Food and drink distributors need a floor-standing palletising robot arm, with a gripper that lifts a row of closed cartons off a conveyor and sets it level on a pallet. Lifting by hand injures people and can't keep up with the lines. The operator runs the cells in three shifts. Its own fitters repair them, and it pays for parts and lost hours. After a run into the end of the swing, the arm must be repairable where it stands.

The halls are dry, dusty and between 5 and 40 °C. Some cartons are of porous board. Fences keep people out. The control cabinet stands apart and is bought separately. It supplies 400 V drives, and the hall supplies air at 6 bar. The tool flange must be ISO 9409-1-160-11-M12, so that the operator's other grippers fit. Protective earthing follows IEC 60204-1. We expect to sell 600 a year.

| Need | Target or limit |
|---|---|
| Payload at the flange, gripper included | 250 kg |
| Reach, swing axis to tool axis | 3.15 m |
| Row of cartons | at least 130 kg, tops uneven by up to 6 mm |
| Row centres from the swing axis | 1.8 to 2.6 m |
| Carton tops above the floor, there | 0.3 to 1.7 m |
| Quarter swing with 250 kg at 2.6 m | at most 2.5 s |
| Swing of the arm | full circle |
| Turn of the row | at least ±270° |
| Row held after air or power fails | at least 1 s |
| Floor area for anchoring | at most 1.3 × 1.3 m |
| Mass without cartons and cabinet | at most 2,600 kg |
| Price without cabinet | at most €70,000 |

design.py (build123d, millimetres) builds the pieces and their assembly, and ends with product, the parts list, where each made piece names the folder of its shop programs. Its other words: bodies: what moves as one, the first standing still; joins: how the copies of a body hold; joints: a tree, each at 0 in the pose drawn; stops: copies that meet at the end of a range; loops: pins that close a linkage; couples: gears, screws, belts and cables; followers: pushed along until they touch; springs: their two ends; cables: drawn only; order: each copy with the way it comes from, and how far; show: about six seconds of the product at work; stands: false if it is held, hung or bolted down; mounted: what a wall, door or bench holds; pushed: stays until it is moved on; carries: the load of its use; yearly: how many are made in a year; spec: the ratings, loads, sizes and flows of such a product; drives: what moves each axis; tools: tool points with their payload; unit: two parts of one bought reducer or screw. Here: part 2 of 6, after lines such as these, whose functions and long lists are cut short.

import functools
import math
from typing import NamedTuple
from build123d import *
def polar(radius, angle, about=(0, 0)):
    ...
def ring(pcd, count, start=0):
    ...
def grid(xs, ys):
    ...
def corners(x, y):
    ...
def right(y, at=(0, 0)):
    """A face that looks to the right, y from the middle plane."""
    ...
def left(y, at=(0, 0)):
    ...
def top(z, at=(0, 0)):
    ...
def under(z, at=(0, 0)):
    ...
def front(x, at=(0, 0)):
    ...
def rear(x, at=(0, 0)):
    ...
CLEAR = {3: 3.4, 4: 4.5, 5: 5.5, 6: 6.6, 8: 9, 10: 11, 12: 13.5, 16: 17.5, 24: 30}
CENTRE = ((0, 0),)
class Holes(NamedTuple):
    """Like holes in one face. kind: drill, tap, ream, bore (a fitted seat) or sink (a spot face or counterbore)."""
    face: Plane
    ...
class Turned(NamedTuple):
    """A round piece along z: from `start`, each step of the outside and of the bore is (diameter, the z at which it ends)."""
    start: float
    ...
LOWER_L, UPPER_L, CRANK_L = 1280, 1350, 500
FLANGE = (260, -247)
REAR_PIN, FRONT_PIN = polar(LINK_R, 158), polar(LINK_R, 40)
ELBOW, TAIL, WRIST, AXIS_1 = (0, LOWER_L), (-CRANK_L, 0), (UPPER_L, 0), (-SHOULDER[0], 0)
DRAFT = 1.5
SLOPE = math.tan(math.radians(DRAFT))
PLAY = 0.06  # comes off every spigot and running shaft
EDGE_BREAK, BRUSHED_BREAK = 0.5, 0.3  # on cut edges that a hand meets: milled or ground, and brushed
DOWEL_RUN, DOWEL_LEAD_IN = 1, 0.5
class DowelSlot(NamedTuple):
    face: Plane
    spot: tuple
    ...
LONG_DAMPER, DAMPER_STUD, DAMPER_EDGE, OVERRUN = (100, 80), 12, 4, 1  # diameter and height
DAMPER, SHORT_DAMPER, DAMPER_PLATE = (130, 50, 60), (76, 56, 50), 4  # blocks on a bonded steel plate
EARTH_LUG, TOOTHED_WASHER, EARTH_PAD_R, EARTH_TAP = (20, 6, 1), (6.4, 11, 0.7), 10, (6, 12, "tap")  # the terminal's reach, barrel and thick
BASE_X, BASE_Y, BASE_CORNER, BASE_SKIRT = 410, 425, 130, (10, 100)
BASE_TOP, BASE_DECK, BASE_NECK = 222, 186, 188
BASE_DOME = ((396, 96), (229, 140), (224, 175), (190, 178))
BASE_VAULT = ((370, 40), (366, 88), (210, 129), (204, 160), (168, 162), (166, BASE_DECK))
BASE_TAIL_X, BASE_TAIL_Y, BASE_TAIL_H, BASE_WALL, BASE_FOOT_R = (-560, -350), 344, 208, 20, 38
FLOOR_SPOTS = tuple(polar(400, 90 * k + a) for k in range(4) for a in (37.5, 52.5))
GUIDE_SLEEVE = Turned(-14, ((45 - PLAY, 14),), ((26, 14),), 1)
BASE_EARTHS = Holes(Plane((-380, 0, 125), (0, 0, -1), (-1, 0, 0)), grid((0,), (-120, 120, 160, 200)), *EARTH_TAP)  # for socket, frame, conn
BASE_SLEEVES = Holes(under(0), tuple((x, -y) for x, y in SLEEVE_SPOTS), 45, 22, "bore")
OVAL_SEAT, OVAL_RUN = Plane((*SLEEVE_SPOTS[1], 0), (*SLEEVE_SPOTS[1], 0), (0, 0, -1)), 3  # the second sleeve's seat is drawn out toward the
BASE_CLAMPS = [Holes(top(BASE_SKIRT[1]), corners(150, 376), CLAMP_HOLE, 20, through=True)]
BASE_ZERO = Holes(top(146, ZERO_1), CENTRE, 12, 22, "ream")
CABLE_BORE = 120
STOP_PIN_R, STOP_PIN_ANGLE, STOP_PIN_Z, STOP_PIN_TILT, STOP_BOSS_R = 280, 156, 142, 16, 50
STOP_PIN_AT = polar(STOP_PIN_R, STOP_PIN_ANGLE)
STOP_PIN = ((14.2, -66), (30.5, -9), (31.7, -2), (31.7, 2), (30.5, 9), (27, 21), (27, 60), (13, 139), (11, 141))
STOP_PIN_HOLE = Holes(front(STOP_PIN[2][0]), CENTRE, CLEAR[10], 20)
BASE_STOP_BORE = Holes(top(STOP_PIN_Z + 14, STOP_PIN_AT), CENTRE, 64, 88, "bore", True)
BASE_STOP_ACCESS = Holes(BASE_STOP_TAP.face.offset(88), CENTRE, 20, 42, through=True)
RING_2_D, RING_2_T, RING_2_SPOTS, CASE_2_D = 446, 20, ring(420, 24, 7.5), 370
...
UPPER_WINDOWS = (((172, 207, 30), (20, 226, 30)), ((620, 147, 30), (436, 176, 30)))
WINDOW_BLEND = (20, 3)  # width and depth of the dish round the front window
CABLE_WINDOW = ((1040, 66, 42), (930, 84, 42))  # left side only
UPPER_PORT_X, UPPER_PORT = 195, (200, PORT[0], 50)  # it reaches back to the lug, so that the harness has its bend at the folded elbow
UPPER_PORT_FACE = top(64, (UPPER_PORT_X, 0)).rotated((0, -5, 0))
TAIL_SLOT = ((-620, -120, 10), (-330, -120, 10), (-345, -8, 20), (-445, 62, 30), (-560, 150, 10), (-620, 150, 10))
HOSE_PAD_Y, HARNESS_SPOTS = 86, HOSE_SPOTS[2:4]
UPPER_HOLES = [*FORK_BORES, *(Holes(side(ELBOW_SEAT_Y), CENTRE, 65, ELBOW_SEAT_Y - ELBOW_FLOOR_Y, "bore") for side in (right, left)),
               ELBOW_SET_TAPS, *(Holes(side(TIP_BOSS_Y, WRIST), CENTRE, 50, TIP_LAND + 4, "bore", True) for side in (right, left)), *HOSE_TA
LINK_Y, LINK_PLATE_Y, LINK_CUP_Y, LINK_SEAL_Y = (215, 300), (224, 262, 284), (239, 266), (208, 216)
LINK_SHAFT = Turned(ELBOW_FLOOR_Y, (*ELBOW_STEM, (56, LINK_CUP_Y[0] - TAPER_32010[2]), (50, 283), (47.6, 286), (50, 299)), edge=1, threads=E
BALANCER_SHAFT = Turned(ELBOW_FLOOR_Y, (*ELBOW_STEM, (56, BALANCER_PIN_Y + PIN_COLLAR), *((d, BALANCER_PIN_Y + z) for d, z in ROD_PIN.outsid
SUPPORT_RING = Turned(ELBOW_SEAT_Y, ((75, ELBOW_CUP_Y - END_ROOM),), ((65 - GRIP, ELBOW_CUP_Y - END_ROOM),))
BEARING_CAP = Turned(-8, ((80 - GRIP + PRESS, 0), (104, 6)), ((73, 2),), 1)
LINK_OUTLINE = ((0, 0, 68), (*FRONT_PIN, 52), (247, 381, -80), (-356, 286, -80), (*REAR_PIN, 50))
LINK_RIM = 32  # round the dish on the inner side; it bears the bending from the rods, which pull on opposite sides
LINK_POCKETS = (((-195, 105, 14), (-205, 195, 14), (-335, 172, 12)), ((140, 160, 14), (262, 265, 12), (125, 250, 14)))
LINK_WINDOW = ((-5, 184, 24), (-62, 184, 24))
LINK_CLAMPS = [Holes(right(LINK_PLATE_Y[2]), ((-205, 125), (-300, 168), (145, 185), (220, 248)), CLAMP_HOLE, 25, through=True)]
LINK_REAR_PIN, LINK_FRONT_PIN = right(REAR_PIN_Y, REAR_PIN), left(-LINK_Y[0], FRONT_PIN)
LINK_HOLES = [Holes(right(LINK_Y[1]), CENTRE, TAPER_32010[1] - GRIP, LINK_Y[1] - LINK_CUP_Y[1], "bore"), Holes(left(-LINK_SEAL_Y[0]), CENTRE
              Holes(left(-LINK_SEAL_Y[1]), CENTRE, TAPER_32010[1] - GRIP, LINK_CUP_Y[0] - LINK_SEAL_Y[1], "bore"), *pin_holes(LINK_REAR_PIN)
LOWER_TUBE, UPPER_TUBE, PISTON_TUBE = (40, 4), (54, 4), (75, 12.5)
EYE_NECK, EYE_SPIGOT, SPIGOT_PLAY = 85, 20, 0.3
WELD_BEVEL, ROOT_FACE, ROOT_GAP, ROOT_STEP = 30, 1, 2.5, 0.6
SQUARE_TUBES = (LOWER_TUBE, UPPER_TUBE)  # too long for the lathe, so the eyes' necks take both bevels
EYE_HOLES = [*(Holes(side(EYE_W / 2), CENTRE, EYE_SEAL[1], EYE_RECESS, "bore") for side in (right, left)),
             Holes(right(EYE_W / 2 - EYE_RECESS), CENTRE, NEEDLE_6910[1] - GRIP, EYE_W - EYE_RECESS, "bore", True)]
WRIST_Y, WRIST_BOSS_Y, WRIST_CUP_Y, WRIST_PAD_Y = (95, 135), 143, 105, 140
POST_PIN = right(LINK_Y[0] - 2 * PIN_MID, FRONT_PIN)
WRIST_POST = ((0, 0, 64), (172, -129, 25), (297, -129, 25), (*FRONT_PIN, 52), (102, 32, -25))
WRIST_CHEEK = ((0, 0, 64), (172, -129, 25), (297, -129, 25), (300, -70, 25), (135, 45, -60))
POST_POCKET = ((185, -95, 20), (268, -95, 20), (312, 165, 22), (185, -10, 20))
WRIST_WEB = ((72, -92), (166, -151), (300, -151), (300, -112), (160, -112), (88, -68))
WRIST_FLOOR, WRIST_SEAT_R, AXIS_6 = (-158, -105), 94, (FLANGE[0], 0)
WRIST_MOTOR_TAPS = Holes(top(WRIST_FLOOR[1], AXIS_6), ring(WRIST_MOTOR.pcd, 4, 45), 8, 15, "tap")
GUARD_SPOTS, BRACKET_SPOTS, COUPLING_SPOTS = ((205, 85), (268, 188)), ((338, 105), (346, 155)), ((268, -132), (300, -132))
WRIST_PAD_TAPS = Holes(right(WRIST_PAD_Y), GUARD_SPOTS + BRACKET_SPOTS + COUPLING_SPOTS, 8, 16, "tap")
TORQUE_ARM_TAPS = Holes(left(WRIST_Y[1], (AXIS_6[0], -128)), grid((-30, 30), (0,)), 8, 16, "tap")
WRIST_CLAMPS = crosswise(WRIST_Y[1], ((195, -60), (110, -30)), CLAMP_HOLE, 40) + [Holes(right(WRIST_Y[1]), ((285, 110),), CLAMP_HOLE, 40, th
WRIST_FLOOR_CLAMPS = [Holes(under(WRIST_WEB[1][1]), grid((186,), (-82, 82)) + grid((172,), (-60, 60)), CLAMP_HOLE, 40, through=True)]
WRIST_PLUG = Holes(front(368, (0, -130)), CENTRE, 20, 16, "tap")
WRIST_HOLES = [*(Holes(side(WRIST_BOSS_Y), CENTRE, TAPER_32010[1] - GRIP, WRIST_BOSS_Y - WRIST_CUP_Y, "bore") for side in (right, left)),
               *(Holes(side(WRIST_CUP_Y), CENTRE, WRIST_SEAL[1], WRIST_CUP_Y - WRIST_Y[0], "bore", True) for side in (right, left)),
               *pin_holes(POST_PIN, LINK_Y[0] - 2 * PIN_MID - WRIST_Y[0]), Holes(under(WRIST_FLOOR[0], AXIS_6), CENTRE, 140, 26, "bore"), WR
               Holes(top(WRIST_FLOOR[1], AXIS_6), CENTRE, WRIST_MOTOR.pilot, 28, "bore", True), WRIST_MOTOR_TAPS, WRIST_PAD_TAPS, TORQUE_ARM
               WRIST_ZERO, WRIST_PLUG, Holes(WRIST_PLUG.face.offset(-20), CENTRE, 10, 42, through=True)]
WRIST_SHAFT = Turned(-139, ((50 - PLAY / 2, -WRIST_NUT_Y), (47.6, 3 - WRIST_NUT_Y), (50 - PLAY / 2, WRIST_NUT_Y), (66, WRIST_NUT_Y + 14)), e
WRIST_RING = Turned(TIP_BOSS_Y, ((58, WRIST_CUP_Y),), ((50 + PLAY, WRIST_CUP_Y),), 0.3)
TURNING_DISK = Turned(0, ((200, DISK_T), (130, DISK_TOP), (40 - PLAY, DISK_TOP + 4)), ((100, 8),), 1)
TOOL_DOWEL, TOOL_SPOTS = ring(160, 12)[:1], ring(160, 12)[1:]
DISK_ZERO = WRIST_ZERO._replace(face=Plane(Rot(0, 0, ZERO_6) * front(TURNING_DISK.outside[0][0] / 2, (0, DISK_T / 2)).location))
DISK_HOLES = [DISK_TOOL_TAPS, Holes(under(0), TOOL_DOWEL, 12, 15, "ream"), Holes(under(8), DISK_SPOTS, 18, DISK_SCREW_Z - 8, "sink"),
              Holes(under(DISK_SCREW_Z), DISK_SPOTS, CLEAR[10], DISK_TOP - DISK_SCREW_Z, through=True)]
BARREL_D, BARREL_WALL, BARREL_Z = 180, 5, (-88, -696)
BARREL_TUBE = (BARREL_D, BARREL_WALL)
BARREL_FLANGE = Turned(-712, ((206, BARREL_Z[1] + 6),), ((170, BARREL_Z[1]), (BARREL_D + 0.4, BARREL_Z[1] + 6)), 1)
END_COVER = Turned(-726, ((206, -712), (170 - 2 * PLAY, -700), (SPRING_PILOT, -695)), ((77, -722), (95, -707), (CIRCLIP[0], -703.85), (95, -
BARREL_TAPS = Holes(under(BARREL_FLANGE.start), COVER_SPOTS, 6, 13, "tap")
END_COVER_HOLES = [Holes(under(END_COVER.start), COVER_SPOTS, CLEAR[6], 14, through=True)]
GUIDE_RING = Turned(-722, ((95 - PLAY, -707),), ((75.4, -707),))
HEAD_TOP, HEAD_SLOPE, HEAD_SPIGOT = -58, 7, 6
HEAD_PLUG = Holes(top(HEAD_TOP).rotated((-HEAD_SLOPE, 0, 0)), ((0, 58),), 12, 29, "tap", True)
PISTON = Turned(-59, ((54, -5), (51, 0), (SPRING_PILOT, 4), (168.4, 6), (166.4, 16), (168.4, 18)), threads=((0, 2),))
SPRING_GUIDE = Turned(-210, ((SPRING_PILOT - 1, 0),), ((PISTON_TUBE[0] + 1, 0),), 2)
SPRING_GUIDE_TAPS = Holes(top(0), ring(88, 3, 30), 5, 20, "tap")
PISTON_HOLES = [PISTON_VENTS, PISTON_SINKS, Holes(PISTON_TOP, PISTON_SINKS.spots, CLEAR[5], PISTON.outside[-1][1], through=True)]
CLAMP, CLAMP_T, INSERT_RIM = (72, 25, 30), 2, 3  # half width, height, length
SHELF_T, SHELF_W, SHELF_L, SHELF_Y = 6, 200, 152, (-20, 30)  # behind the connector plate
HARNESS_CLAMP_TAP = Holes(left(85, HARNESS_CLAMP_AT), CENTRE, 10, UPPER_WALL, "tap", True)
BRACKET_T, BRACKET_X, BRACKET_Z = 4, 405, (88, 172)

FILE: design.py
MANIFOLD_HOLES = Holes(rear(BRACKET_X), grid((0,), (105, 155)), CLEAR[6], BRACKET_T, through=True)
MANIFOLD_TAPS = Holes(rear(BRACKET_X + BRACKET_T), MANIFOLD_HOLES.spots, 6, 15, "tap")
COUPLING, COUPLING_SPIGOT = (60, 57, 56), 22
HEAD_X, HEAD_Y, HEAD_Z = (COUPLING_SPOTS[0][0] + COUPLING_SPOTS[1][0]) / 2, -WRIST_PAD_Y - COUPLING[1] / 2, COUPLING_SPOTS[0][1]
SADDLE, SADDLE_DROP = (54, 30), 52  # under the conduit's head, it grips the conduit again after one turn: outside and width
COUPLING_HOLES = Holes(right(WRIST_PAD_Y + COUPLING[1]), COUPLING_SPOTS, CLEAR[8], COUPLING[1], through=True)

# Gripper, from the tool flange downward
DECK, DECK_T, DECK_Z, DECK_WINDOWS = (556, 694), 15, -248, ((-90, 190), (90, 190))
ROOF, ROOF_T, ROOF_Z, ROOF_R, ROOF_WINDOW = (770, 420), 10, -433, 10, 280
HOOD_T, HOOD_Z = 12, -751  # the cells' rests stand 5 below the hem, so the skirt stays off the cartons
ADAPTER = Turned(DECK_Z, ((136, -20), (200, 0), (100 - PLAY, 6)), ((80, 6),), 1)  # ISO 9409-1-160-11-M12
ADAPTER_SPOTS = ring(108, 8, 22.5)
ADAPTER_HOLES = [Holes(under(DECK_Z), ADAPTER_SPOTS, 12, 27, "tap"), Holes(top(0), TOOL_SPOTS, CLEAR[12], 20, through=True)]
ADAPTER_SLOT = DowelSlot(top(0), *TOOL_DOWEL, 12, 20, True)
CASING, CASING_T, CASING_Z, CASING_SLOTS, GAUGE_AT = (560, 700), 2, -402, (-235, 130), (0, -274)
CASING_VENT, CASING_VENT_AT, CASING_HOLE_AT = (220, 20), (-170, -280), (70, -292)
CASING_SLIT, CASING_SLIT_AT, CASING_SLIT_TILT = (54, 6), (0, -343), -16
BEAM, BEAM_WALL, BEAM_R = (40, 80), 3, 4
BEAM_Y = (CASING[1] - BEAM[0]) / 2
BEAM_HOLES = Holes(under(-BEAM[1] / 2), grid((-240, -80, 80, 240), (0,)), CLEAR[8], BEAM_WALL, through=True)
BEAM_ACCESS = Holes(top(BEAM[1] / 2), BEAM_HOLES.spots, 15, BEAM_WALL, through=True)
BEAM_SPOTS = tuple((x, y) for y in (-BEAM_Y, BEAM_Y) for x, _ in BEAM_HOLES.spots)
WEB_X, WEB_T, WEB_TONGUE = (-180, 180), 20, 340
WEB_TOP_Y, WEB_SHOULDER_Y, WEB_FOOT_Y, CASING_SCREW_Z = (-290, -100, 100, 290), (-190, 190), (-120, -40, 40, 120), (-290, -330, -370)
WEB_TOP_SPOTS, WEB_SHOULDER_SPOTS, WEB_FOOT_SPOTS = (grid(WEB_X, ys) for ys in (WEB_TOP_Y, WEB_SHOULDER_Y, WEB_FOOT_Y))
CASING_SPOTS = grid(WEB_X, CASING_SCREW_Z)
WEB_TAPS = [Holes(left(DECK_Z - DECK_T), grid(WEB_TOP_Y, (0,)), 10, 22, "tap"), *(Holes(right(-z), grid(ys, (0,)), 10, 24, "tap") for z, ys in ((ROOF_Z, WEB_SHOULDER_Y), (HOOD_Z, WEB_FOOT_Y))),
            *(Holes(end, grid([way * z for z in CASING_SCREW_Z], (0,)), 6, 13, "tap") for end, way in ((front(CASING[1] / 2 - CASING_T), 1), (rear(CASING_T - CASING[1] / 2), -1)))]
STAND_GLAND, STAND_GROMMET, STAND_EARTH = grid((-140, -30, 45), (-135,))
STAND_T, STAND_X, STAND_Y, STAND_TOP, STAND_SPOTS = 4, (-205, 80), (-260, -200), 15, grid((-150, 30), (-238,))
HOSE_BEND_Y, HOSE_BEND_R = -186, 50  # behind the bracket's grommet the terminal's lines bend down to one in the deck
DECK_GROMMET = (STAND_GROMMET[0], HOSE_BEND_Y + HOSE_BEND_R)
TERMINAL, TERMINAL_AT, VALVE_RISE = (200, 36, 92), (-48, -34), 27
TERMINAL_HOLES = Holes(left(STAND_Y[1] + STAND_T, TERMINAL_AT), grid((-80, 80), (0,)), CLEAR[6], STAND_T, through=True)
TERMINAL_TAPS = Holes(left(STAND_Y[1], TERMINAL_AT), TERMINAL_HOLES.spots, 6, 15, "tap")
TANK_AT, TANK_SPOTS, TANK_H = (150, -200), grid((0,), (-66, 66)), 240
TANK_FEET = tuple((TANK_AT[0] + x, TANK_AT[1] + y) for x, y in TANK_SPOTS)
DECK_TAPS = [Holes(top(DECK_Z), BEAM_SPOTS + STAND_SPOTS + TANK_FEET, 8, DECK_T, "tap", True)]
DECK_EDGE_TAPS = [Holes(side(way * DECK[0] / 2, (0, DECK_Z - DECK_T / 2)), grid((-30, 30), (0,)), 6, 13, "tap") for side, way in ((front, 1), (rear, -1))]
HOOD_SPOTS = grid((-369, -123, 123, 369), (-194, 194)) + grid((-369, 369), (0,))
EJECTOR_SPOTS, VENT_SPOTS, VACUUM_PORT, PORT_O_RING = grid((0,), (-95, 95)), CENTRE, 32, (42, 3)
PORT_SPOTS, PORT_FLANGE, PORT_TAPS = EJECTOR_SPOTS + VENT_SPOTS, (130, 72), Holes(under(0), grid((-50, 50), (0,)), 10, 20, "tap", True)
PORT_SCREW_SPOTS = tuple((x + dx, y + dy) for x, y in PORT_SPOTS for dx, dy in PORT_TAPS.spots)
EJECTOR, EJECTOR_FEED, VENT_H = (180, 70, 66), (-70, 0, 104), 110
RECEIVER, RECEIVER_DROP, RECEIVER_AT, RECEIVER_SPOTS = (150, 330), 85, grid((-290, 290), (0,)), grid((0,), (-188, 188))
RECEIVER_PORTS = grid((RECEIVER[0] / 2 + 12,), (-40, 40))
RECEIVER_TAPS = Holes(top(ROOF_Z), tuple((x, y) for x, _ in RECEIVER_AT for _, y in RECEIVER_SPOTS), 8, ROOF_T, "tap", True)
CONDUIT_D, CONDUIT_BORE = 42, 37  # NW36
# Air, supply, fieldbus and earth cross axis 6 in a rotary union with slip ring round the adapter's neck. Its housing stands on the deck; its shaft ends
# in a collar, whose fork an arm on the wrist holds still. So the conduit's loop stays on the wrist, and nothing winds up
UNION_BORE, UNION_SHAFT_D, UNION_D = 140, 172, 210
UNION_FOOT_T, UNION_H, UNION_COLLAR = 25, 143, (145, 170)
UNION_BEARING = (190, UNION_FOOT_T + 15)  # the one that locates the shaft: outside and upper face
UNION_TAPS, UNION_PINS, UNION_PIN = Holes(under(0), ring(175, 4, 45), 10, 17, "tap"), ring(175, 2), (8, 10)
DECK_PIN_HOLES = Holes(top(DECK_Z), UNION_PINS, UNION_PIN[0] + 0.4, DECK_T, through=True)
UNION_FORK, TONGUE_W, TONGUE_PLAY = (52, 155), 20, 0.8  # the fork's width and reach
UNION_INLET = Plane(Rot(0, 0, 56) * Pos(0, 138, 202) * Rot(0, 0, -8) * Rot(0, 22, 0) * rear(COUPLING_SPIGOT).location)
UNION_OUTLET = right(COUPLING[0] / 2, (STAND_GLAND[0], STAND_GLAND[1] - DECK_Z))
TORQUE_ARM_T, TORQUE_ARM_L = 8, TORQUE_ARM_TAPS.face.origin.Z - FLANGE[1] - DECK_Z - UNION_COLLAR[0]
TORQUE_ARM = (*((*spot, 14) for spot in TORQUE_ARM_TAPS.spots[::-1]), (-40 - TONGUE_W / 2, -150, -40), (0, TONGUE_W / 2 - TORQUE_ARM_L, TONGUE_W / 2), (40 + TONGUE_W / 2, -150, -40))
CONDUIT_CLAMP_TAP = Holes(top(TORQUE_ARM_T), ((0, -42),), 10, TORQUE_ARM_T, "tap", True)
# The loop's three spans, from the head to the arm's clamp, on to the saddle and down to the union: radius, direction
CONDUIT_LOOP = (((220, 226, 105), (258, 200, 89), (267, 174, 80), (245, 148, 82), (208, 120, 75)),
                ((207, 60, 79), (226, 35, 73), (233, 10, 73), (221, -18, 71), (196, -48, 65)),
                ((162, 243, 56), (153, 211, 32), (147, 179, -8)))
CONDUIT_WAYS = tuple((*way, d) for way, d in zip((*ring(25, 7), (0, 0)), (*[10] * 6, 9, 9)))
TERMINAL_WAYS = {line: (*polar(r, 60 * k), d) for k, (line, r, d) in enumerate((
    ("receivers", 12, 12), ("pilot", 16, 6), ("ejector 1", 12, 12), ("blow-off", 16, 8), ("ejector 2", 12, 12), ("switch", 16, 5)))}
CELL_X, CELL_Y = (-295, -177, -59, 59, 177, 295), (-118, 0, 118)
VALVE_SPOTS = grid(CELL_X, CELL_Y)
HOOD_PORTS, FITTING_H = Holes(top(HOOD_Z), grid((-120,), (-112, 112)), 10, HOOD_T, "tap", True), 20  # gauge and blow-off
# In each of the six rows of cells one is read by a vacuum switch, through a passage of its own on the carton's side of the flow valve
SWITCH_OFFSET, SWITCH_H, SWITCH_PASSAGE, SWITCH_O_RING = (34, 40), 62, 4, (14, 3)
SWITCH_SPOTS = tuple((x - math.copysign(SWITCH_OFFSET[0], x), (-1) ** k * (CELL_Y[-1] + SWITCH_OFFSET[1])) for k, x in enumerate(CELL_X))
SWITCH_TAPS = Holes(top(HOOD_Z), SWITCH_SPOTS, 10, HOOD_T, "tap", True)
SENSOR_BOX, SENSOR_BOX_FOOT, SENSOR_PLUG_H, SENSOR_PORTS = (30, 130, 26), 4, 50, grid((0,), range(-54, 55, 18))
SENSOR_BOX_TAPS = Holes(top(HOOD_Z, (HOOD_PORTS.spots[0][0], 0)), grid((0,), (-72, 72)), 4, 7.5, "tap")
HOOD_TAPS = [Holes(top(HOOD_Z), HOOD_SPOTS, 6, HOOD_T, "tap", True), HOOD_PORTS, SWITCH_TAPS, SENSOR_BOX_TAPS]
SUCTION, SUCTION_T, SUCTION_R, PLENUM, PLENUM_R, REBATE = (760, 410), 25, 10, (700, 264, 13), 20, 8  # the gasket lies in the rebate
HOOD_GASKET, HOOD_GASKET_R = tuple(side + 2 * REBATE - 1 for side in PLENUM[:2]), PLENUM_R + REBATE
SUCTION_Z = HOOD_Z - HOOD_T
SUCTION_FACE = under(SUCTION_Z - SUCTION_T)
SKIRT_T, SKIRT_Z, STRIP = 3, -795, (22, 3)
# The cells lift 11.8 kN on tight goods (600 mbar) and 7.5 kN on porous cartons (380 mbar); 160 kg ask at most 2.6 kN. The controller counts only the six
# cells that it reads, 3.9 and 2.5 kN: it lifts only if all six hold, and no faster than they alone bear with a quarter to spare.
# The seal is two layers of EPDM sponge (50 kPa at 40%), which follow cartons that are 8 uneven. Squeezed by 40% it bears 3.4 kN; the cartons then lie on a
# slit rubber rest in each cell, 8 clear of the valves, and these bear the other 8.4 kN with 83 kPa.
FOAM, FOAM_T, FOAM_LAYERS, FOAM_CELL = (722, 368), 10, 2, 105
CELL_REST = (40, 96, 12, 14)  # bore, outside, thickness and slit
STRIP_AT = (0, ROOF_Z - ROOF_T / 2)
STRIP_TAPS = [*(Holes(side(ROOF[1] / 2, STRIP_AT), grid((-320, -160, 0, 160, 320), (0,)), 5, 12, "tap") for side in (right, left)),
              *(Holes(face, grid((-160, -30, 30, 160), (0,)), 5, 12, "tap") for face in (front(ROOF[0] / 2, STRIP_AT), rear(-ROOF[0] / 2, STRIP_AT)))]
VALVE_TAPS = Holes(SUCTION_FACE, VALVE_SPOTS, 20, SUCTION_T - PLENUM[2], "tap", True)
HOOD_SCREW_SINKS = Holes(SUCTION_FACE, HOOD_SPOTS, 11, 6.5, "sink")
SUCTION_HOLES = [VALVE_TAPS, HOOD_SCREW_SINKS, Holes(SUCTION_FACE, HOOD_SPOTS, CLEAR[6], SUCTION_T, through=True),
                 Holes(top(SUCTION_Z), SWITCH_SPOTS, SWITCH_PASSAGE, SUCTION_T, through=True)]


# ---------------------------------------------------------------- features

def belt(circles):
    """The outline that runs anticlockwise round circles (x, y, radius); a negative radius is a hollow."""
    runs = []
    for a, b in zip(circles, (*circles[1:], circles[0])):
        heading = math.atan2(b[1] - a[1], b[0] - a[0]) + math.asin((a[2] - b[2]) / math.dist(a[:2], b[:2]))
        runs.append((polar(a[2], math.degrees(heading) - 90, a), polar(b[2], math.degrees(heading) - 90, b), (math.cos(heading), math.sin(heading))))
    with BuildSketch() as outline:
        with BuildLine():
            for (start, end, heading), following in zip(runs, (*runs[1:], runs[0])):
                Line(start, end)
                TangentArc(end, following[0], tangent=heading)
        make_face()
    return outline.sketch


def rounded(points, radius=0):
    with BuildSketch() as outline:
        area = sum(a[0] * b[1] - a[1] * b[0] for a, b in zip(points, (*points[1:], points[0])))
        Polygon(*(points if area > 0 else points[::-1]), align=None)
        if radius:
            fillet(outline.vertices(), radius)
    return outline.sketch


def oblong(size, radius, at=(0, 0)):
    """A rectangle with round corners, as circles for belt()."""
    return tuple((at[0] + x, at[1] + y, radius) for x, y in corners(size[0] / 2 - radius, size[1] / 2 - radius))


def inset(circles, wall):
    return tuple((x, y, r - wall) for x, y, r in circles)


def drafted(circles, face, height, edge=0, root=0, draft=DRAFT):
    """An outline drawn up from a face with draft (down, if the height is negative), its far and near edges rounded."""
    with BuildPart() as pad:
        extrude(belt(circles), abs(height), taper=draft)
        if edge:
            fillet(pad.edges().group_by(Axis.Z)[-1], edge)
        if root:
            fillet(pad.edges().group_by(Axis.Z)[0], root)
        if height < 0:
            mirror(about=Plane.XY, mode=Mode.REPLACE)
    return face.location * pad.part


def spun(points, face=Plane.XY, radius=0):
    """A body of revolution about the face's normal from points (radius, height); corners off the axis may be rounded."""
    with BuildPart() as body:
        with BuildSketch(Plane.XZ) as half:
            add(rounded(points))
            if radius:
                fillet([v for v in half.vertices() if v.X > 0], radius)
        revolve(axis=Axis.Z)
    return face.location * body.part


def boss(face, radius, height, stock=0, flare=0.5):
    """A cast boss that ends in a machined face, with the stock that is left on it."""
    return spun(((0, -height), (radius + flare * height, -height), (radius - flare * stock, stock), (0, stock)), face)


def cored(face, d, depth, lift=0):
    """A round core that narrows into the metal."""
    return spun(((0, -depth), (d / 2 - SLOPE * depth, -depth), (d / 2 + SLOPE * lift, lift), (0, lift)), face)


def pin_core(face, depth=52):
    """The cored hole for a rod pin's seat and thread."""
    return spun(((0, -depth), (10.5, -depth), (11.8, 3 - PIN_SPIGOT), (21.8, 4 - PIN_SPIGOT), (22.5, 10), (0, 10)), face)


def sleeve(bore, outside, z0, z1, face=Plane.XY):
    return spun(((bore / 2, z0), (outside / 2, z0), (outside / 2, z1), (bore / 2, z1)), face)


def drill_point(d):
    """The height of a twist drill's 118 degree point."""
    return d / 2 / math.tan(math.radians(59))


def machine(*patterns):
    """Cuts holes in the part that is being built."""
    cutters = []
    for holes in patterns:
        r, c, deep = holes.d / 2, holes.lead_in, holes.depth + holes.through
        wall = [(0, 1), (r + c + 1, 1), (r, -c), (r, -deep)] if c else [(0, 2), (r, 2), (r, -deep)]
        if holes.through or holes.kind in ("bore", "sink"):
            floor = [(0, -deep)]
        elif holes.kind == "drill":
            floor = [(0, -deep - drill_point(holes.d))]
        else:
            d, drilled = holes.pilot
            floor = [(d / 2, -deep), (d / 2, -drilled), (0, -drilled - drill_point(d))]
        cutter = spun(wall + floor)
        cutters += [place * cutter for place in holes.places()]
    if cutters:
        add(cutters, mode=Mode.SUBTRACT)


def slot_room(slot):
    """A dowel's slot with its lead-in."""
    with BuildPart() as room:
        with BuildSketch(slot.mouth):
            SlotCenterToCenter(DOWEL_RUN, slot.width + 2 * DOWEL_LEAD_IN)
        extrude(amount=-DOWEL_LEAD_IN, taper=45)
        with BuildSketch(slot.mouth):
            SlotCenterToCenter(DOWEL_RUN, slot.width)
        extrude(amount=-slot.depth - slot.through)
    return room.part


def contour(start, steps, edge, way):
    """The (radius, z) corners of a turned outside (way 1) or bore (way -1), each outer corner chamfered."""
    points, z0 = [], start
    for k, (d, z1) in enumerate(steps):
        before, after = (way * (d - steps[j][0]) / 2 if 0 <= j < len(steps) else edge for j in (k - 1, k + 1))
        low, high = (d / 2 - way * (step if step < edge + 0.1 else edge) for step in (before, after))
        points += [(low, z0), (d / 2, z0 + edge)] if before >= edge else [(d / 2, z0)]
        points += [(d / 2, z1 - edge), (high, z1)] if after >= edge else [(d / 2, z1)]
        z0 = z1
    return [p for p, q in zip(points, (None, *points)) if q is None or math.dist(p, q) > 1e-6]


def half_section(piece):
    """The sketch of a turned piece, to be revolved about z."""
    end = piece.outside[-1][1]
    bore = contour(piece.start, piece.inside, piece.edge, -1)
    if not bore:
        bore = [(0, piece.start), (0, end)]
    elif piece.inside[-1][1] < end:
        d, floor = piece.inside[-1]
        bore = bore[:-2] + [(d / 2, floor), (0, floor), (0, end)]
    return Plane.XZ * rounded(contour(piece.start, piece.outside, piece.edge, 1) + bore[::-1])


def arm_section(plane, row, wall=0):
    """An arm's cross-section: flat sides, round corners, and back and belly crowned for draft from the middle plane."""
    along, low, high, half, corner = row
    low, high, half, corner = low + wall, high - wall, half - wall, max(corner - wall, 8)
    crown = 0.04 * half
    with BuildSketch(plane.offset(along)) as section:
        Polygon((low, 0), (low + crown, -half), (high - crown, -half), (high, 0), (high - crown, half), (low + crown, half), align=None)
        fillet([v for v in section.vertices() if abs(v.Y) > 1], corner)
    return section.sketch.face()


# ---------------------------------------------------------------- castings

def base_skin(stock=0):
    z0, z1 = BASE_SKIRT
    x0, x1 = BASE_TAIL_X
    with BuildPart() as base:
        add(drafted(oblong((2 * BASE_X, 2 * BASE_Y), BASE_CORNER), top(z0), z1 - z0, 20, draft=3))
        add(spun(((0, 80), (BASE_DOME[0][0], 80), *BASE_DOME, (BASE_NECK, BASE_TOP + 12), (0, BASE_TOP + 12)), radius=6))
        add(drafted(oblong((300, 2 * BASE_TAIL_Y), 30, (x1 - 150, 0)), top(z0), BASE_TAIL_H - z0, 6, draft=1))
        for spot in FLOOR_SPOTS:
            add(boss(under(0, spot), BASE_FOOT_R - 1, z0, stock, 0.1))
        add(boss(BASE_STOP_BORE.face, STOP_BOSS_R, 50, stock, 0.04))
        add(boss(BASE_ZERO.face, 15, 28, flare=0.2))
        split(bisect_by=top(BASE_TOP + stock), keep=Keep.BOTTOM)
        split(bisect_by=rear(x0), keep=Keep.BOTTOM)
    return base.part

def base_core():
    """The hollow underside, between the ribs and the bosses of the floor bolts."""
    z0, z1 = BASE_SKIRT
    with BuildPart() as room:
        add(drafted(inset(oblong((2 * BASE_X, 2 * BASE_Y), BASE_CORNER), 16), top(z0), z1 - z0 - 16, 10, draft=3))
        add(spun(((0, BASE_VAULT[0][1]), *BASE_VAULT, (0, BASE_DECK)), radius=8))
        add(drafted(inset(oblong((300, 2 * BASE_TAIL_Y), 40, (BASE_TAIL_X[1] - 150, 0)), BASE_WALL), top(z0), BASE_TAIL_H - z0 - BASE_WALL, 10, draft=1))
        for x, y in FLOOR_SPOTS:
            add(boss(under(z0, (x, y)), BASE_FOOT_R, z1, flare=0.03), mode=Mode.SUBTRACT)
            add(drafted(((0.46 * x, 0.46 * y, 9), (x, y, 9)), top(170), -130, 4, draft=1), mode=Mode.SUBTRACT)
            add(cored(under(0, (x, y)), 25, z1 + 15, 10))
        socket = under(BASE_STOP_BORE.face.origin.Z - BASE_STOP_BORE.depth, STOP_PIN_AT)
        add(boss(socket, STOP_BOSS_R - 1, 70, flare=0.03), mode=Mode.SUBTRACT)
        add(drafted(((*polar(STOP_PIN_R, STOP_PIN_ANGLE - 22), 8), (*STOP_PIN_AT, 8)), top(140), -66, 4, draft=1), mode=Mode.SUBTRACT)
        add(cored(socket, BASE_STOP_BORE.d - 6, 105, 36))
        add(cored(under(BASE_DECK - 1), CABLE_BORE, 70))
        add([boss(BASE_STOP_ACCESS.face, 16, 24, flare=0.1), *(boss(Plane(place), EARTH_PAD_R, 14, flare=0.2) for place in BASE_EARTHS.places())], mode=Mode.SUBTRACT)
    return room.part


def make_base():
    with BuildPart() as base:
        add(base_skin())
        add(base_core(), mode=Mode.SUBTRACT)
        machine(*BASE_HOLES, *BASE_CLAMPS)
        with BuildSketch(OVAL_SEAT):
            SlotCenterToCenter(OVAL_RUN, BASE_SLEEVES.d + PLAY / 3)
        extrude(amount=-BASE_SLEEVES.depth, mode=Mode.SUBTRACT)
    return base.part


def damper_post(wall=0):
    """The post that carries the rear damper of axis 2; with a wall, its hollow."""
    face, (width, depth) = REAR_DAMPER_TAP.face, DAMPER_POST
    middle = face.offset(-depth / 2).origin
    with BuildPart() as post:
        with BuildSketch(Plane((middle.X, -DAMPER_POST_Y, middle.Z), face.z_dir, (0, -1, 0))):
            RectangleRounded(depth - 2 * wall, width - 2 * wall, 8)
        extrude(amount=CHEEK_ROOM_Y[1] - DAMPER_POST_Y + (0 if wall else 2))
    return post.part


def damper_strut(seat):
    with BuildPart() as strut:
        with BuildSketch(seat):
            RectangleRounded(*SHORT_DAMPER[:2], 6)
        extrude(amount=-STRUT_CAP)
        with BuildSketch(seat):
            RectangleRounded(*STRUT, 8)
        extrude(amount=-400)
        split(bisect_by=top(FLOOR_Z[1] - 16))
    return strut.part


def crank_seat():
    x, y, _ = CRANK_DAMPER_TAP.face.origin
    return tuple((x - run, y, LONG_DAMPER[0] / 2 + 3) for run in (0, CRANK_SEAT_RUN))


def frame_skin(stock=0):
    y0, y1 = CHEEK_Y
    z0, z1 = FLOOR_Z
    with BuildPart() as frame:
        with BuildSketch(top(z0 - stock, AXIS_1)):
            Circle(FLOOR_R)
        extrude(amount=z1 - z0 + stock)
        fillet(frame.edges().sort_by(Axis.Z)[-1], 12)
        extrude(Plane.XZ * rounded(FRONT_WALL, 6), y0 + 10, both=True)
        add(drafted(RIGHT_CHEEK, right(y0), y1 - y0, 30, 8))
        add(drafted(LEFT_CHEEK, right(-y0), y0 - y1, 20, 8))
        add(drafted(BALANCER_EAR, right(-EAR_Y[0]), EAR_Y[0] - EAR_Y[1], 10, 6))
        for way in (1, -1):
            add(drafted(FORK_LUG, right(way * (FORK_LUG_Y - FORK_LUG_H)), way * (FORK_LUG_H + stock)))
        # seats of motor 1, cable tube, oil plug and gearboxes, pin bosses and the rim of the board compartment
        add(boss(MOTOR_1_FACE, 80, 30, stock, 0.1))
        for x, y in MOTOR_1_TAPS.spots:
            add(Pos(x, y) * boss(MOTOR_1_FACE, 13, 48, stock, 0.03))
        add(boss(top(z1 + 22, AXIS_1), 70, 24))
        add(boss(FRAME_FILLER.face, 20, 24, stock, 0.1))
        for side in (right, left):
            add(boss(side(SEAT_Y), RING_2_D / 2 + 2, 10, stock))
        for x in (-150, 150):
            add(boss(right(SEAT_Y, (x, -172)), 19, 12, stock, 0.1))
        add(boss(FRAME_REAR_PIN, 38, 54, stock, 0.4))
        add(boss(FRAME_BALANCER_PIN, 36, 14, stock))
        add(drafted(oblong(BOX_RIM, 12), left(SEAT_Y - BOX_RIM_H, BOX_AT), BOX_RIM_H + stock))
        # seats of the dampers, the cable clamp, the earth screws, the upper fork adapters and the gauge pin
        add([damper_post(), *(damper_strut(seat) for seat in STRUT_SEATS)])
        add(drafted(crank_seat(), top(z1 - 2), CRANK_DAMPER_TAP.face.origin.Z - z1 + 2))
        add(drafted(oblong((CLAMP[2] + 2 * INSERT_RIM + 2, SHELF_W), 8), FRAME_CLAMP_TAPS.face.offset(-CLAMP_LIFT - 2), CLAMP_LIFT + 2))
        add([boss(Plane(place), EARTH_PAD_R, 10) for place in FRAME_EARTHS.places()])
        for taps in FORK_PAD_TAPS:
            add(drafted(oblong(FORK_PAD, 10), taps.face.offset(-36), 36, 3))
        add(drafted(ZERO_PAD, FRAME_ZEROS[0].face.offset(-24), 24, 2))
    return frame.part


def cheek_window(lining=0):
    return drafted(inset(CHEEK_WINDOW, lining), right(CHEEK_Y[1] + 10), -40)


def frame_rooms():
    """Both cheeks are hollow boxes; the floor holds the oil of axis 1."""
    (y0, y1), (z0, z1) = CHEEK_ROOM_Y, FLOOR_Z
    rooms = []
    for outline, side, way in ((RIGHT_CHEEK, right, 1), (LEFT_CHEEK, left, -1)):
        with BuildPart() as cheek:
            add(drafted(inset(outline, CHEEK_WALL), right(way * y0), way * (y1 - y0), 14, 6))
            add(sleeve(0, RING_2_D + 4, -SEAT_T, 0, side(SEAT_Y)), mode=Mode.SUBTRACT)
            add(sleeve(0, 2 * FLOOR_R - 16, z0, z1 - 3, top(0, AXIS_1)), mode=Mode.SUBTRACT)
            r = CASE_2_D / 2
            add(spun(((0, 10), (r - 4, 10), (r - 4, -SEAT_T - 5), (r + 7, -SEAT_T - 5), (r + 7, CHEEK_Y[0] - SEAT_Y - 1), (0, CHEEK_Y[0] - SEAT_Y - 1)), side(SEAT_Y)))
            if side is right:
                add(drafted(CHEEK_POCKET, right(CHEEK_Y[0] - 1), 22))
                add(cheek_window())
                add(pin_core(FRAME_REAR_PIN, 70))
                add(damper_post(), mode=Mode.SUBTRACT)
            else:
                add(drafted(oblong(BOX_RIM, 12), left(y0 - 4, BOX_AT), 80), mode=Mode.SUBTRACT)
        rooms.append(cheek.part)
    with BuildPart() as oil_room:
        add(spun(((0, -20), (244, -20), (240, FRAME_OIL_Z - z0), (0, FRAME_OIL_Z - z0)), top(z0, AXIS_1), 8))
        add(spun(((0, -50), (49, -50), (50, -10), (62, 2), (0, 2)), top(z1 + 22, AXIS_1)))
        add(spun(((0, -55), (27, -55), (28, -30), (58, -28), (61, 10), (0, 10)), MOTOR_1_FACE))
        add(drafted(crank_seat(), top(FRAME_OIL_Z + 1), -15, 6), mode=Mode.SUBTRACT)
    return [*rooms, oil_room.part, damper_post(REAR_DAMPER_TAP.depth),
            drafted(oblong(BOX_ROOM, 12), left(SEAT_Y + 10, BOX_AT), BOX_FLOOR_Y - SEAT_Y - 10, 4), pin_core(FRAME_BALANCER_PIN, 70)]


def make_frame():
    with BuildPart() as frame:
        add(frame_skin())
        add(frame_rooms(), mode=Mode.SUBTRACT)
        milled = [frame.faces().sort_by(Axis.Z)[0], *(frame.faces().filter_by(taps.face).sort_by_distance(taps.face.origin)[0] for taps in (*FORK_TAPS, BOX_TAPS))]
        chamfer([edge for face in milled for edge in face.outer_wire().edges()], EDGE_BREAK)
        with BuildSketch(BRAKE_TAPS.face), Locations(*((BRAKE_X, y) for _, y in BRAKE_SPOTS[::2])):
            SlotCenterToCenter(2 * BRAKE_SPOTS[0][0], BRAKE_SEAT[0])
        extrude(amount=2 * BRAKE_SEAT[1], mode=Mode.SUBTRACT)
        machine(*FRAME_HOLES, *FRAME_ZEROS, *FLOOR_CLAMPS, *CHEEK_CLAMPS)
    return frame.part


def motor_flange_casting(stock=0):
    r, dome, seat, eye = RING_2_D / 2, FLANGE_DOME_D / 2, FLANGE_BOSS_D / 2, MAIN_MOTOR.pilot / 2 - 4
    with BuildPart() as flange:
        with BuildSketch(Plane.XZ) as half:
            Polygon((eye, FLANGE_ROOF), (eye + 0.3, FLANGE_PAD), (116, FLANGE_PAD), (124, FLANGE_ROOF), (178, FLANGE_ROOF),
                    (184, 8), (r - 1, 8), (r, FLANGE_ROOF), (r - 0.5, FLANGE_RIM + 4), (dome + 2, FLANGE_RIM + 4), (dome - 2, FLANGE_DOME),
                    (seat + 3, FLANGE_DOME), (seat - 5, FLANGE_BOSS + 10), (eye + 1, FLANGE_BOSS + 10), align=None)
            fillet([v for v in half.vertices() if FLANGE_ROOF <= v.Y <= FLANGE_DOME and eye < v.X < r], 3)
        revolve(axis=Axis.Z)
        split(bisect_by=top(RING_2_T - stock))
        split(bisect_by=under(FLANGE_BOSS + stock))
    return flange.part


def make_motor_flange():
    r, c, floor = FLANGE_RECESS.d / 2, FLANGE_RECESS.lead_in, RING_2_T + FLANGE_RECESS.depth
    with BuildPart() as flange:
        add(motor_flange_casting())
        add(spun(((r - 20, RING_2_T), (r + c, RING_2_T), (r, RING_2_T + c), (r, floor), (r - 20, floor))), mode=Mode.SUBTRACT)
        machine(*MOTOR_FLANGE_HOLES)
    return flange.part


def lower_arm_skin(stock=0):
    sections = [arm_section(Plane.XY, row) for row in LOWER_ROWS]
    with BuildPart() as arm:
        loft(sections)
        for section, z, keep in ((sections[0], 0, Keep.TOP), (sections[-1], LOWER_L, Keep.BOTTOM)):
            revolve(section.split(Plane.YZ, keep), Axis((0, 0, z), (0, 1, 0)), 180)
        add(boss(right(OUTPUT_Y), 130, 22, stock, 1))
        add(boss(left(LOWER_LEFT_Y), 164, 10, stock, 1))
        for side in (right, left):
            add(boss(side(ELBOW_BOSS_Y, ELBOW), 57, 18, stock, 0.25))
        for x, z, reach in DAMPER_PADS:
            for y in (reach, -DAMPER_PADS[1][2]):
                add(drafted(oblong((70, DAMPER[0] + 16), 6, (x + 35, z)), right(0), y))
    return arm.part


def shoulder_gap(wall=0):
    with BuildPart() as gap:
        with BuildSketch(Plane.YZ.rotated((0, SHOULDER_ARCH_TILT, 0))) as arch:
            with Locations((0, SHOULDER_ARCH + wall)):
                Rectangle(2 * SHOULDER_GAP + 6 * wall, 500, align=(Align.CENTER, Align.MAX))
            fillet(arch.vertices().group_by(Axis.Y)[-1], 76 + 3 * wall)
        extrude(amount=290, both=True)
    return gap.part


def elbow_gap(wall=0):
    with BuildPart() as gap:
        with BuildSketch(Plane.YZ) as fork:
            with Locations((0, ELBOW_GAP_Z - wall)):
                Rectangle(2 * (ELBOW_GAP + wall), 300, align=(Align.CENTER, Align.MIN))
            fillet(fork.vertices().group_by(Axis.Y)[0], 45 + wall)
        extrude(amount=160, both=True)
    return gap.part


def lower_arm_cores():
    """The gaps of both forks, the hollow between them with its cable ways, and the cored bores."""
    with BuildPart() as shoulder:
        add(shoulder_gap())
        add(spun(((0, 0), (150, 0), (SHOULDER_DISH_R, 90), (SHOULDER_DISH_R - 2, 138), (136, 138), (124, 121), (0, 121)), right(0), 8))
        add(sleeve(0, 112, 0, OUTPUT_Y + 10, right(0)))
        add(sleeve(0, 284, 0, LOWER_LEFT_Y + 10, left(0)))
    with BuildPart() as elbow:
        add(elbow_gap())
        add(sleeve(0, 82, -ELBOW_BOSS_Y - 10, ELBOW_BOSS_Y + 10, right(0, ELBOW)))
    with BuildPart() as hollow:
        loft([arm_section(Plane.XY, row, LOWER_WALL + 4 * (row[0] < 300)) for row in LOWER_ROWS if LOWER_ROOM[0] <= row[0] <= LOWER_ROOM[1]])
        add([shoulder_gap(FORK_WALL), elbow_gap(FORK_WALL)], mode=Mode.SUBTRACT)
        add(sleeve(0, 2 * (SHOULDER_DISH_R + FORK_WALL), 0, OUTPUT_Y, right(0)), mode=Mode.SUBTRACT)
        for z, x in LOWER_RIBS:
            with BuildSketch(top(z, (x, 0))):
                Rectangle(400, 400)
                RectangleRounded(*RIB_WINDOW, align=(Align.MIN, Align.CENTER), mode=Mode.SUBTRACT)
            extrude(amount=RIB_T / 2, both=True, mode=Mode.SUBTRACT)
        for x, z in LOWER_PORTS:
            with BuildSketch(top(z, (x, 0))):
                SlotOverall(*PORT, rotation=90)
            extrude(amount=100, both=True)
    return [shoulder.part, elbow.part, hollow.part]


def make_lower_arm():
    with BuildPart() as arm:
        add(lower_arm_skin())
        for core in lower_arm_cores():
            add(core, mode=Mode.SUBTRACT)
        machine(*LOWER_HOLES, *LOWER_CLAMPS)
        add(slot_room(LOWER_SLOT), mode=Mode.SUBTRACT)
    return arm.part


def fork_core(outline):
    """The gap for the parallel rod's eye, with the cored bores for its shaft."""
    with BuildPart() as core:
        extrude(Plane.XZ * belt(outline), FORK_GAP, both=True)
        fillet(core.edges().filter_by(Plane.XZ), 3)
        add(sleeve(0, 52, -FORK_BOSS_Y - 10, FORK_BOSS_Y + 10, right(0, TAIL)))
    return core.part


def anvil(place, way=1):
    """The block under a damper's flat, on the right (1) or the left (-1)."""
    return place * drafted(oblong((ANVIL_T + 10, DAMPER[0] + 6), 6, (5 - ANVIL_T / 2, 0)), right(0), way * ANVIL_Y)


def anvil_room(place, way=1):
    """The hollow whose floor is that flat; its ends flare, so that the damper can bulge."""
    half, reach = DAMPER[0] / 2 + 4, ANVIL_Y + 20
    outline = ((20, -half, 20), (70, -half - 30, 20), (70, half + 30, 20), (20, half, 20))
    return place * drafted(inset(outline, -reach * SLOPE), right(way * reach), -way * reach)


def crank_skin(stock=0):
    with BuildPart() as crank:
        add(drafted(CRANK_OUTLINE, right(0), FORK_Y, 12))
        add(drafted(CRANK_POCKET, right(FORK_Y + 1), 12 - FORK_Y, 10, draft=4), mode=Mode.SUBTRACT)
        add(boss(right(CRANK_BOSS_Y), 113, CRANK_BOSS_Y, stock, 0.03))
        add(drafted(HORN, right(0), STRUT_Y + SHORT_DAMPER[1] / 2, 2))
        add(CRANK_FOOT_AT * drafted(CRANK_FOOT_SIDE, right(0), FORK_Y, 3))
        add(anvil(CRANK_ANVIL))
        add(anvil_room(CRANK_ANVIL), mode=Mode.SUBTRACT)
        add(boss(right(FORK_BOSS_Y, TAIL), 48, 8, stock))
        mirror(about=Plane.XZ)
    return crank.part


def crank_cores():
    reach = CRANK_BOSS_Y + 10
    with BuildPart() as hub:
        extrude(Plane.XZ * belt(CRANK_ROOM), 46, both=True)
        fillet(hub.edges().filter_by(Plane.XZ), 8)
        add(spun(((0, -reach), (JOURNAL_CORE / 2, -reach), (JOURNAL_CORE / 2, 42), (66, 42), (66, reach), (0, reach)), left(0)))
    with BuildPart() as fork:
        add(fork_core(CRANK_SLOT))
        extrude(CRANK_FOOT_AT * (Plane.XZ * belt(oblong((CRANK_FOOT[0] + 8, 2 * CRANK_FOOT[1]), 6, (-4, -CRANK_FOOT_DROP)))), FORK_Y, both=True, mode=Mode.SUBTRACT)
    return [fork.part, hub.part]


def make_crank():
    with BuildPart() as crank:
        add(crank_skin())
        for core in crank_cores():
            add(core, mode=Mode.SUBTRACT)
        machine(*CRANK_HOLES, *CRANK_CLAMPS)
    return crank.part


def parallel_rod_casting():
    waist, run = ROD_HALF_W + 120, 115
    outline = ((0, 0, ROD_EYE_R), (waist, run, -120), (waist, LOWER_L - run, -120), (*ELBOW, ROD_EYE_R), (-waist, LOWER_L - run, -120), (-waist, run, -120))
    with BuildPart() as rod:
        add(drafted(outline, right(0), ROD_HALF_T, 7))
        add(drafted(((0, run, 27), (0, LOWER_L - run, 27)), right(ROD_HALF_T + 1), ROD_WEB / 2 - ROD_HALF_T - 1, 8, draft=12), mode=Mode.SUBTRACT)
        for end in ROD_ENDS:
            add(cored(right(ROD_HALF_T, end), 82, ROD_HALF_T, 1), mode=Mode.SUBTRACT)
        mirror(about=Plane.XZ)
    return rod.part


def make_parallel_rod():
    with BuildPart() as rod:
        add(parallel_rod_casting())
        machine(*PARALLEL_ROD_HOLES, *ROD_CLAMPS)
    return rod.part


ACROSS_UPPER = Plane((0, 0, 0), (0, 0, 1), (1, 0, 0))


def upper_arm_skin(stock=0):
    sections = [arm_section(ACROSS_UPPER, row) for row in UPPER_ROWS]
    with BuildPart() as lug:
        add(drafted(((0, 0, ELBOW_LUG_R), (75, 105, 30), (-85, 75, 30)), right(0), ELBOW_LUG_Y, 14))
        add(boss(right(ELBOW_SEAT_Y), 46, 8, stock))
        mirror(about=Plane.XZ)
    with BuildPart() as arm:
        loft(sections)
        for section, x, keep in ((sections[0], TAIL[0], Keep.BOTTOM), (sections[-1], UPPER_L, Keep.TOP)):
            revolve(section.split(Plane.XY, keep), Axis((x, 0, 0), (0, 1, 0)), 180)
        add(lug.part)
        for way in (1, -1):
            add(anvil(TAIL_ANVIL, way))
            add(anvil_room(TAIL_ANVIL, way), mode=Mode.SUBTRACT)
            loft([right(way * (HOSE_PAD_Y - depth)) * belt(inset(UPPER_WINDOWS[1], -width)) for width, depth in ((WINDOW_BLEND[0] + 5, 0), (-3, WINDOW_BLEND[1] + 1))], mode=Mode.SUBTRACT)
        for side in (right, left):
            add(boss(side(FORK_BOSS_Y, TAIL), 48, 9, stock))
            add(boss(side(TIP_BOSS_Y, WRIST), 39, 10, stock))
        add(drafted([(*spot, 18) for spot in HARNESS_SPOTS], right(8 - HOSE_PAD_Y), -8))
    return arm.part


def upper_arm_cores():
    """The tail's gap, the hollow with its windows and cable ways, and the bores of elbow and wrist."""
    with BuildPart() as hollow:
        loft([arm_section(ACROSS_UPPER, row, UPPER_WALL + 3 * (row[0] < -200)) for row in UPPER_ROWS])
        split(bisect_by=front(UPPER_ROOM[0]))
        split(bisect_by=rear(UPPER_ROOM[1]))
        extrude(Plane.XZ * belt(((56, 8, 7), (74, 90, 7), (-88, 70, 7), (-62, 8, 7))), 72, both=True)
        extrude(Plane.XZ * belt(inset(TAIL_SLOT, -14)), FORK_Y + 10, both=True, mode=Mode.SUBTRACT)
        extrude(TAIL_ANVIL * (Plane.XZ * belt(oblong((2 * ANVIL_T - 8, DAMPER[0] + 60), 16))), ANVIL_Y, both=True, mode=Mode.SUBTRACT)
        for pivot in ((0, 0), WRIST):
            add(sleeve(0, 96, -ELBOW_SEAT_Y, ELBOW_SEAT_Y, right(0, pivot)), mode=Mode.SUBTRACT)
        for window in UPPER_WINDOWS:
            add(drafted(window, right(40), 100))
        for window in (*UPPER_WINDOWS, CABLE_WINDOW):
            add(drafted(window, right(-40), -100))
        with BuildSketch(UPPER_PORT_FACE):
            RectangleRounded(*UPPER_PORT)
        extrude(amount=30, both=True)
    half = ((27, TIP_BOSS_Y - TIP_LAND - 2), (21.5, TIP_BOSS_Y - TIP_LAND + 4), (21.5, TIP_BOSS_Y + 10), (0, TIP_BOSS_Y + 10))
    tip = spun((*((r, -y) for r, y in half[::-1]), *half), right(0, WRIST))
    return [fork_core(TAIL_SLOT), hollow.part, sleeve(0, 56, -ELBOW_SEAT_Y - 10, ELBOW_SEAT_Y + 10, right(0)), tip]


def make_upper_arm():
    with BuildPart() as arm:
        add(upper_arm_skin())
        for core in upper_arm_cores():
            add(core, mode=Mode.SUBTRACT)
        machine(*UPPER_HOLES, HARNESS_CLAMP_TAP)
    return arm.part

def link_casting(stock=0):
    """A356, solution treated and aged to T6 before it is machined."""
    inner, parting, outer = LINK_PLATE_Y
    with BuildPart() as dish:
        add(drafted(inset(LINK_OUTLINE, LINK_RIM), right(inner - 1), parting + 1 - inner, 6))
        for spot, r in (((0, 0), 60), (FRONT_PIN, 44)):
            add(boss(left(1 - inner, spot), r, 45, flare=0.05), mode=Mode.SUBTRACT)
        for rib in (((-165, 60, 8), (-175, 260, 8)), ((105, 60, 8), (95, 300, 8)), ((0, 0, 8), (45, 290, 8))):
            add(drafted(rib, right(parting + 1), inner - parting - 3), mode=Mode.SUBTRACT)
    with BuildPart() as link:
        for face in (inner, outer):
            add(drafted(LINK_OUTLINE, right(parting), face - parting, 9))
        add(dish.part, mode=Mode.SUBTRACT)
        add(boss(right(LINK_Y[1]), 53, 20, stock, 0.2))
        add(boss(left(-LINK_SEAL_Y[0]), 52, 20, stock, 0.2))
        add(boss(LINK_REAR_PIN, 35, 46, stock, 0.1))
        add(boss(LINK_FRONT_PIN, 37, 13, stock, 0.2))
        add(boss(right(outer + 5, FRONT_PIN), 26, 6, flare=1))
        add(boss(left(10 - parting, REAR_PIN), 12, 11, flare=0.8))
        for pocket in LINK_POCKETS:
            add(drafted(pocket, right(outer + 1), -9, 4, draft=20), mode=Mode.SUBTRACT)
        add(drafted(inset(LINK_WINDOW, -1), right(outer + 1), parting - outer - 2, draft=3), mode=Mode.SUBTRACT)
        add(spun(((0, -60), (36.5, -60), (35, 0), (36.5, 60), (0, 60)), right(parting)), mode=Mode.SUBTRACT)
        add([pin_core(LINK_REAR_PIN), pin_core(LINK_FRONT_PIN, parting - LINK_Y[0])], mode=Mode.SUBTRACT)
    return link.part


def make_link():
    with BuildPart() as link:
        add(link_casting())
        machine(*LINK_HOLES, *LINK_CLAMPS)
    return link.part


def neck_bevel(tube):
    return WELD_BEVEL * (2 if tube in SQUARE_TUBES else 1)


def weld_neck(tube, length):
    """The (radius, height over the tube's end) of a neck's bevel, root gap and spigot."""
    r = tube[0] / 2
    spigot = r - tube[1] - SPIGOT_PLAY / 2
    step = spigot + ROOT_STEP
    return [(r, -ROOT_GAP - (r - step) * math.tan(math.radians(neck_bevel(tube)))), (step, -ROOT_GAP), (step, 0),
            (spigot, 0), (spigot, length - 1), (spigot - 1, length), (0, length)]


def eye_stock(stock):
    return [boss(side(EYE_W / 2), EYE_FACE_R - 1, 1, stock) for side in (right, left)]


def eye_casting(tube, stock=0):
    """A rod eye about y, its neck along z."""
    r = tube[0] / 2
    with BuildPart() as eye:
        add(spun(((0, -EYE_W / 2), (EYE_R - 1, -EYE_W / 2), (EYE_R, 0), (EYE_R - 1, EYE_W / 2), (0, EYE_W / 2)), right(0), 4))
        neck = weld_neck(tube, EYE_SPIGOT)
        if stock:
            add(eye_stock(stock))
            spigot = neck[3][0] + stock
            neck = [(r, 0), (spigot, stock), (spigot, EYE_SPIGOT + stock), (0, EYE_SPIGOT + stock + 1)]
        add(spun([(0, 30), (19, 30), (19, 54), (r, EYE_NECK - 12), *((radius, EYE_NECK + z) for radius, z in neck)]))
        add(spun(((0, -30), (33.5, -30), (32, 0), (33.5, 30), (0, 30)), right(0)), mode=Mode.SUBTRACT)
    return eye.part


def rod_eye(tube):
    with BuildPart() as eye:
        add(eye_casting(tube))
        machine(*EYE_HOLES)
    return eye.part


def make_lower_rod_eye():
    return rod_eye(LOWER_TUBE)


def make_upper_rod_eye():
    return rod_eye(UPPER_TUBE)


def make_piston_rod_eye():
    return rod_eye(PISTON_TUBE)


def wrist_skin(stock=0):
    y0, y1 = WRIST_Y
    z0, z1 = WRIST_FLOOR
    with BuildPart() as housing:
        add(drafted(WRIST_POST, right(y0), y1 - y0, 9))
        add(drafted(WRIST_CHEEK, right(-y0), y0 - y1, 9))
        add(drafted(POST_POCKET, right(y1 + 1), -19, 8, draft=10), mode=Mode.SUBTRACT)
        extrude(Plane.XZ * rounded(WRIST_WEB, 8), y0 + 5, both=True)
        add(sleeve(0, 2 * WRIST_SEAT_R, z0 - stock, z1 - 3, top(0, AXIS_6)))
        add(boss(WRIST_MOTOR_TAPS.face, 77, 4, stock))
        add(boss(WRIST_PLUG.face, 18, 25, stock, 0.1))
        for side in (right, left):
            add(boss(side(WRIST_BOSS_Y), 51, 10, stock, 0.2))
        add(boss(POST_PIN, 36, 25, stock, 0.2))
        for spot in WRIST_PAD_TAPS.spots:
            add(boss(right(WRIST_PAD_Y, spot), 10, 26, stock, 0.1))
    return housing.part


def wrist_cores():
    z0, z1 = WRIST_FLOOR
    seats = spun(((0, z0 - 10), (66, z0 - 10), (66, z0 + 23), (44, z0 + 23), (44, z1 + 10), (0, z1 + 10)), top(0, AXIS_6))
    return [sleeve(0, 64, -WRIST_BOSS_Y - 10, WRIST_BOSS_Y + 10, right(0)), seats, pin_core(POST_PIN, 70)]


def make_wrist_housing():
    with BuildPart() as housing:
        add(wrist_skin())
        add(wrist_cores(), mode=Mode.SUBTRACT)
        machine(*WRIST_HOLES, *WRIST_CLAMPS, *WRIST_FLOOR_CLAMPS)
    return housing.part


def balancer_head_casting(stock=0):
    r, z = BARREL_D / 2, BARREL_Z[0]
    with BuildPart() as head:
        for way in (1, -1):
            add(drafted(((0, 0, EYE_R), (-55, -72, 10), (55, -72, 10)), right(0), way * EYE_W / 2, 4))
        lid = [(0, HEAD_TOP), polar(r - 12, -HEAD_SLOPE, (0, HEAD_TOP)), (r, -76)]
        neck = weld_neck(BARREL_TUBE, HEAD_SPIGOT)
        if stock:
            add(eye_stock(stock))
            spigot = neck[3][0] + stock
            neck = [(r, 0), (spigot, stock), (spigot, 14), (0, 14)]
        add(spun([*lid, *((radius, z - height) for radius, height in neck)]))
        for way in (1, -1):
            split(bisect_by=top(z - 11).rotated((way * DRAFT, 0, 0)))
        add(spun(((0, -30), (33.5, -30), (32, 0), (33.5, 30), (0, 30)), right(0)), mode=Mode.SUBTRACT)
    return head.part


def make_balancer_head():
    with BuildPart() as head:
        add(balancer_head_casting())
        machine(*EYE_HOLES, HEAD_PLUG)
    return head.part


# ---------------------------------------------------------------- turned pieces

def turned(piece, *holes):
    with BuildPart() as part:
        revolve(half_section(piece), Axis.Z)
        machine(*holes)
    return part.part


def screwed_shaft(piece):
    """A shaft that is turned or held by the hexagon socket in its outer end."""
    end, (key, depth) = top(piece.outside[-1][1]), KEY_SOCKET
    with BuildPart() as shaft:
        revolve(half_section(piece), Axis.Z)
        machine(Holes(end, CENTRE, key + 0.5, depth + 3))
        with BuildSketch(end):
            RegularPolygon(key / 2, 6, major_radius=False)
        extrude(amount=-depth, mode=Mode.SUBTRACT)
    return shaft.part


def make_rod_pin():
    return screwed_shaft(ROD_PIN)


def make_link_shaft():
    return turned(LINK_SHAFT)


def make_balancer_shaft():
    return turned(BALANCER_SHAFT)


def make_stop_pin():
    with BuildPart() as pin:
        revolve(Plane.XZ * rounded(((0, STOP_PIN[0][1]), *STOP_PIN, (0, STOP_PIN[-1][1]))), Axis.Z)
        machine(STOP_PIN_HOLE)
    return pin.part


def make_guide_sleeve():
    return turned(GUIDE_SLEEVE)


def make_cable_tube():
    r, z, (drop, length) = TUBE_SEAL[0] / 2, CABLE_TUBE.start, SEAL_LEAD_IN
    with BuildPart() as tube:
        revolve(half_section(CABLE_TUBE), Axis.Z)
        add(spun(((r - drop, z), (r, z), (r, z + length))), mode=Mode.SUBTRACT)
    return tube.part


def make_crank_hub():
    with BuildPart() as hub:
        revolve(half_section(CRANK_HUB), Axis.Z)
        add([groove(size, HUB_FACE) for size in (PILOT_O_RING, HUB_O_RING)], mode=Mode.SUBTRACT)
        machine(*CRANK_HUB_HOLES)
        add(slot_room(CRANK_HUB_SLOT), mode=Mode.SUBTRACT)
    return hub.part


def make_crank_journal():
    return turned(CRANK_JOURNAL)


def make_fork_shaft():
    return turned(FORK_SHAFT, FORK_SHAFT_TAP)


def make_thrust_sleeve():
    return turned(THRUST_SLEEVE)


def make_cover_washer():
    return turned(COVER_WASHER)


def make_support_ring():
    return turned(SUPPORT_RING)


def make_support_washer():
    return turned(PIN_WASHER)


def make_bearing_cap():
    return turned(BEARING_CAP)


def make_wrist_shaft():
    return screwed_shaft(WRIST_SHAFT)


def make_wrist_ring():
    return turned(WRIST_RING)


def make_turning_disk():
    return turned(TURNING_DISK, *DISK_HOLES, DISK_ZERO)


def make_barrel_flange():
    return turned(BARREL_FLANGE, BARREL_TAPS)


def make_end_cover():
    return turned(END_COVER, *END_COVER_HOLES)


def make_guide_ring():
    return turned(GUIDE_RING)


def make_piston():
    return turned(PISTON, *PISTON_HOLES)


def make_spring_guide():
    return turned(SPRING_GUIDE, SPRING_GUIDE_TAPS)


def make_tool_adapter():
    with BuildPart() as adapter:
        revolve(half_section(ADAPTER), Axis.Z)
        machine(*ADAPTER_HOLES)
        add(slot_room(ADAPTER_SLOT), mode=Mode.SUBTRACT)
    return adapter.part
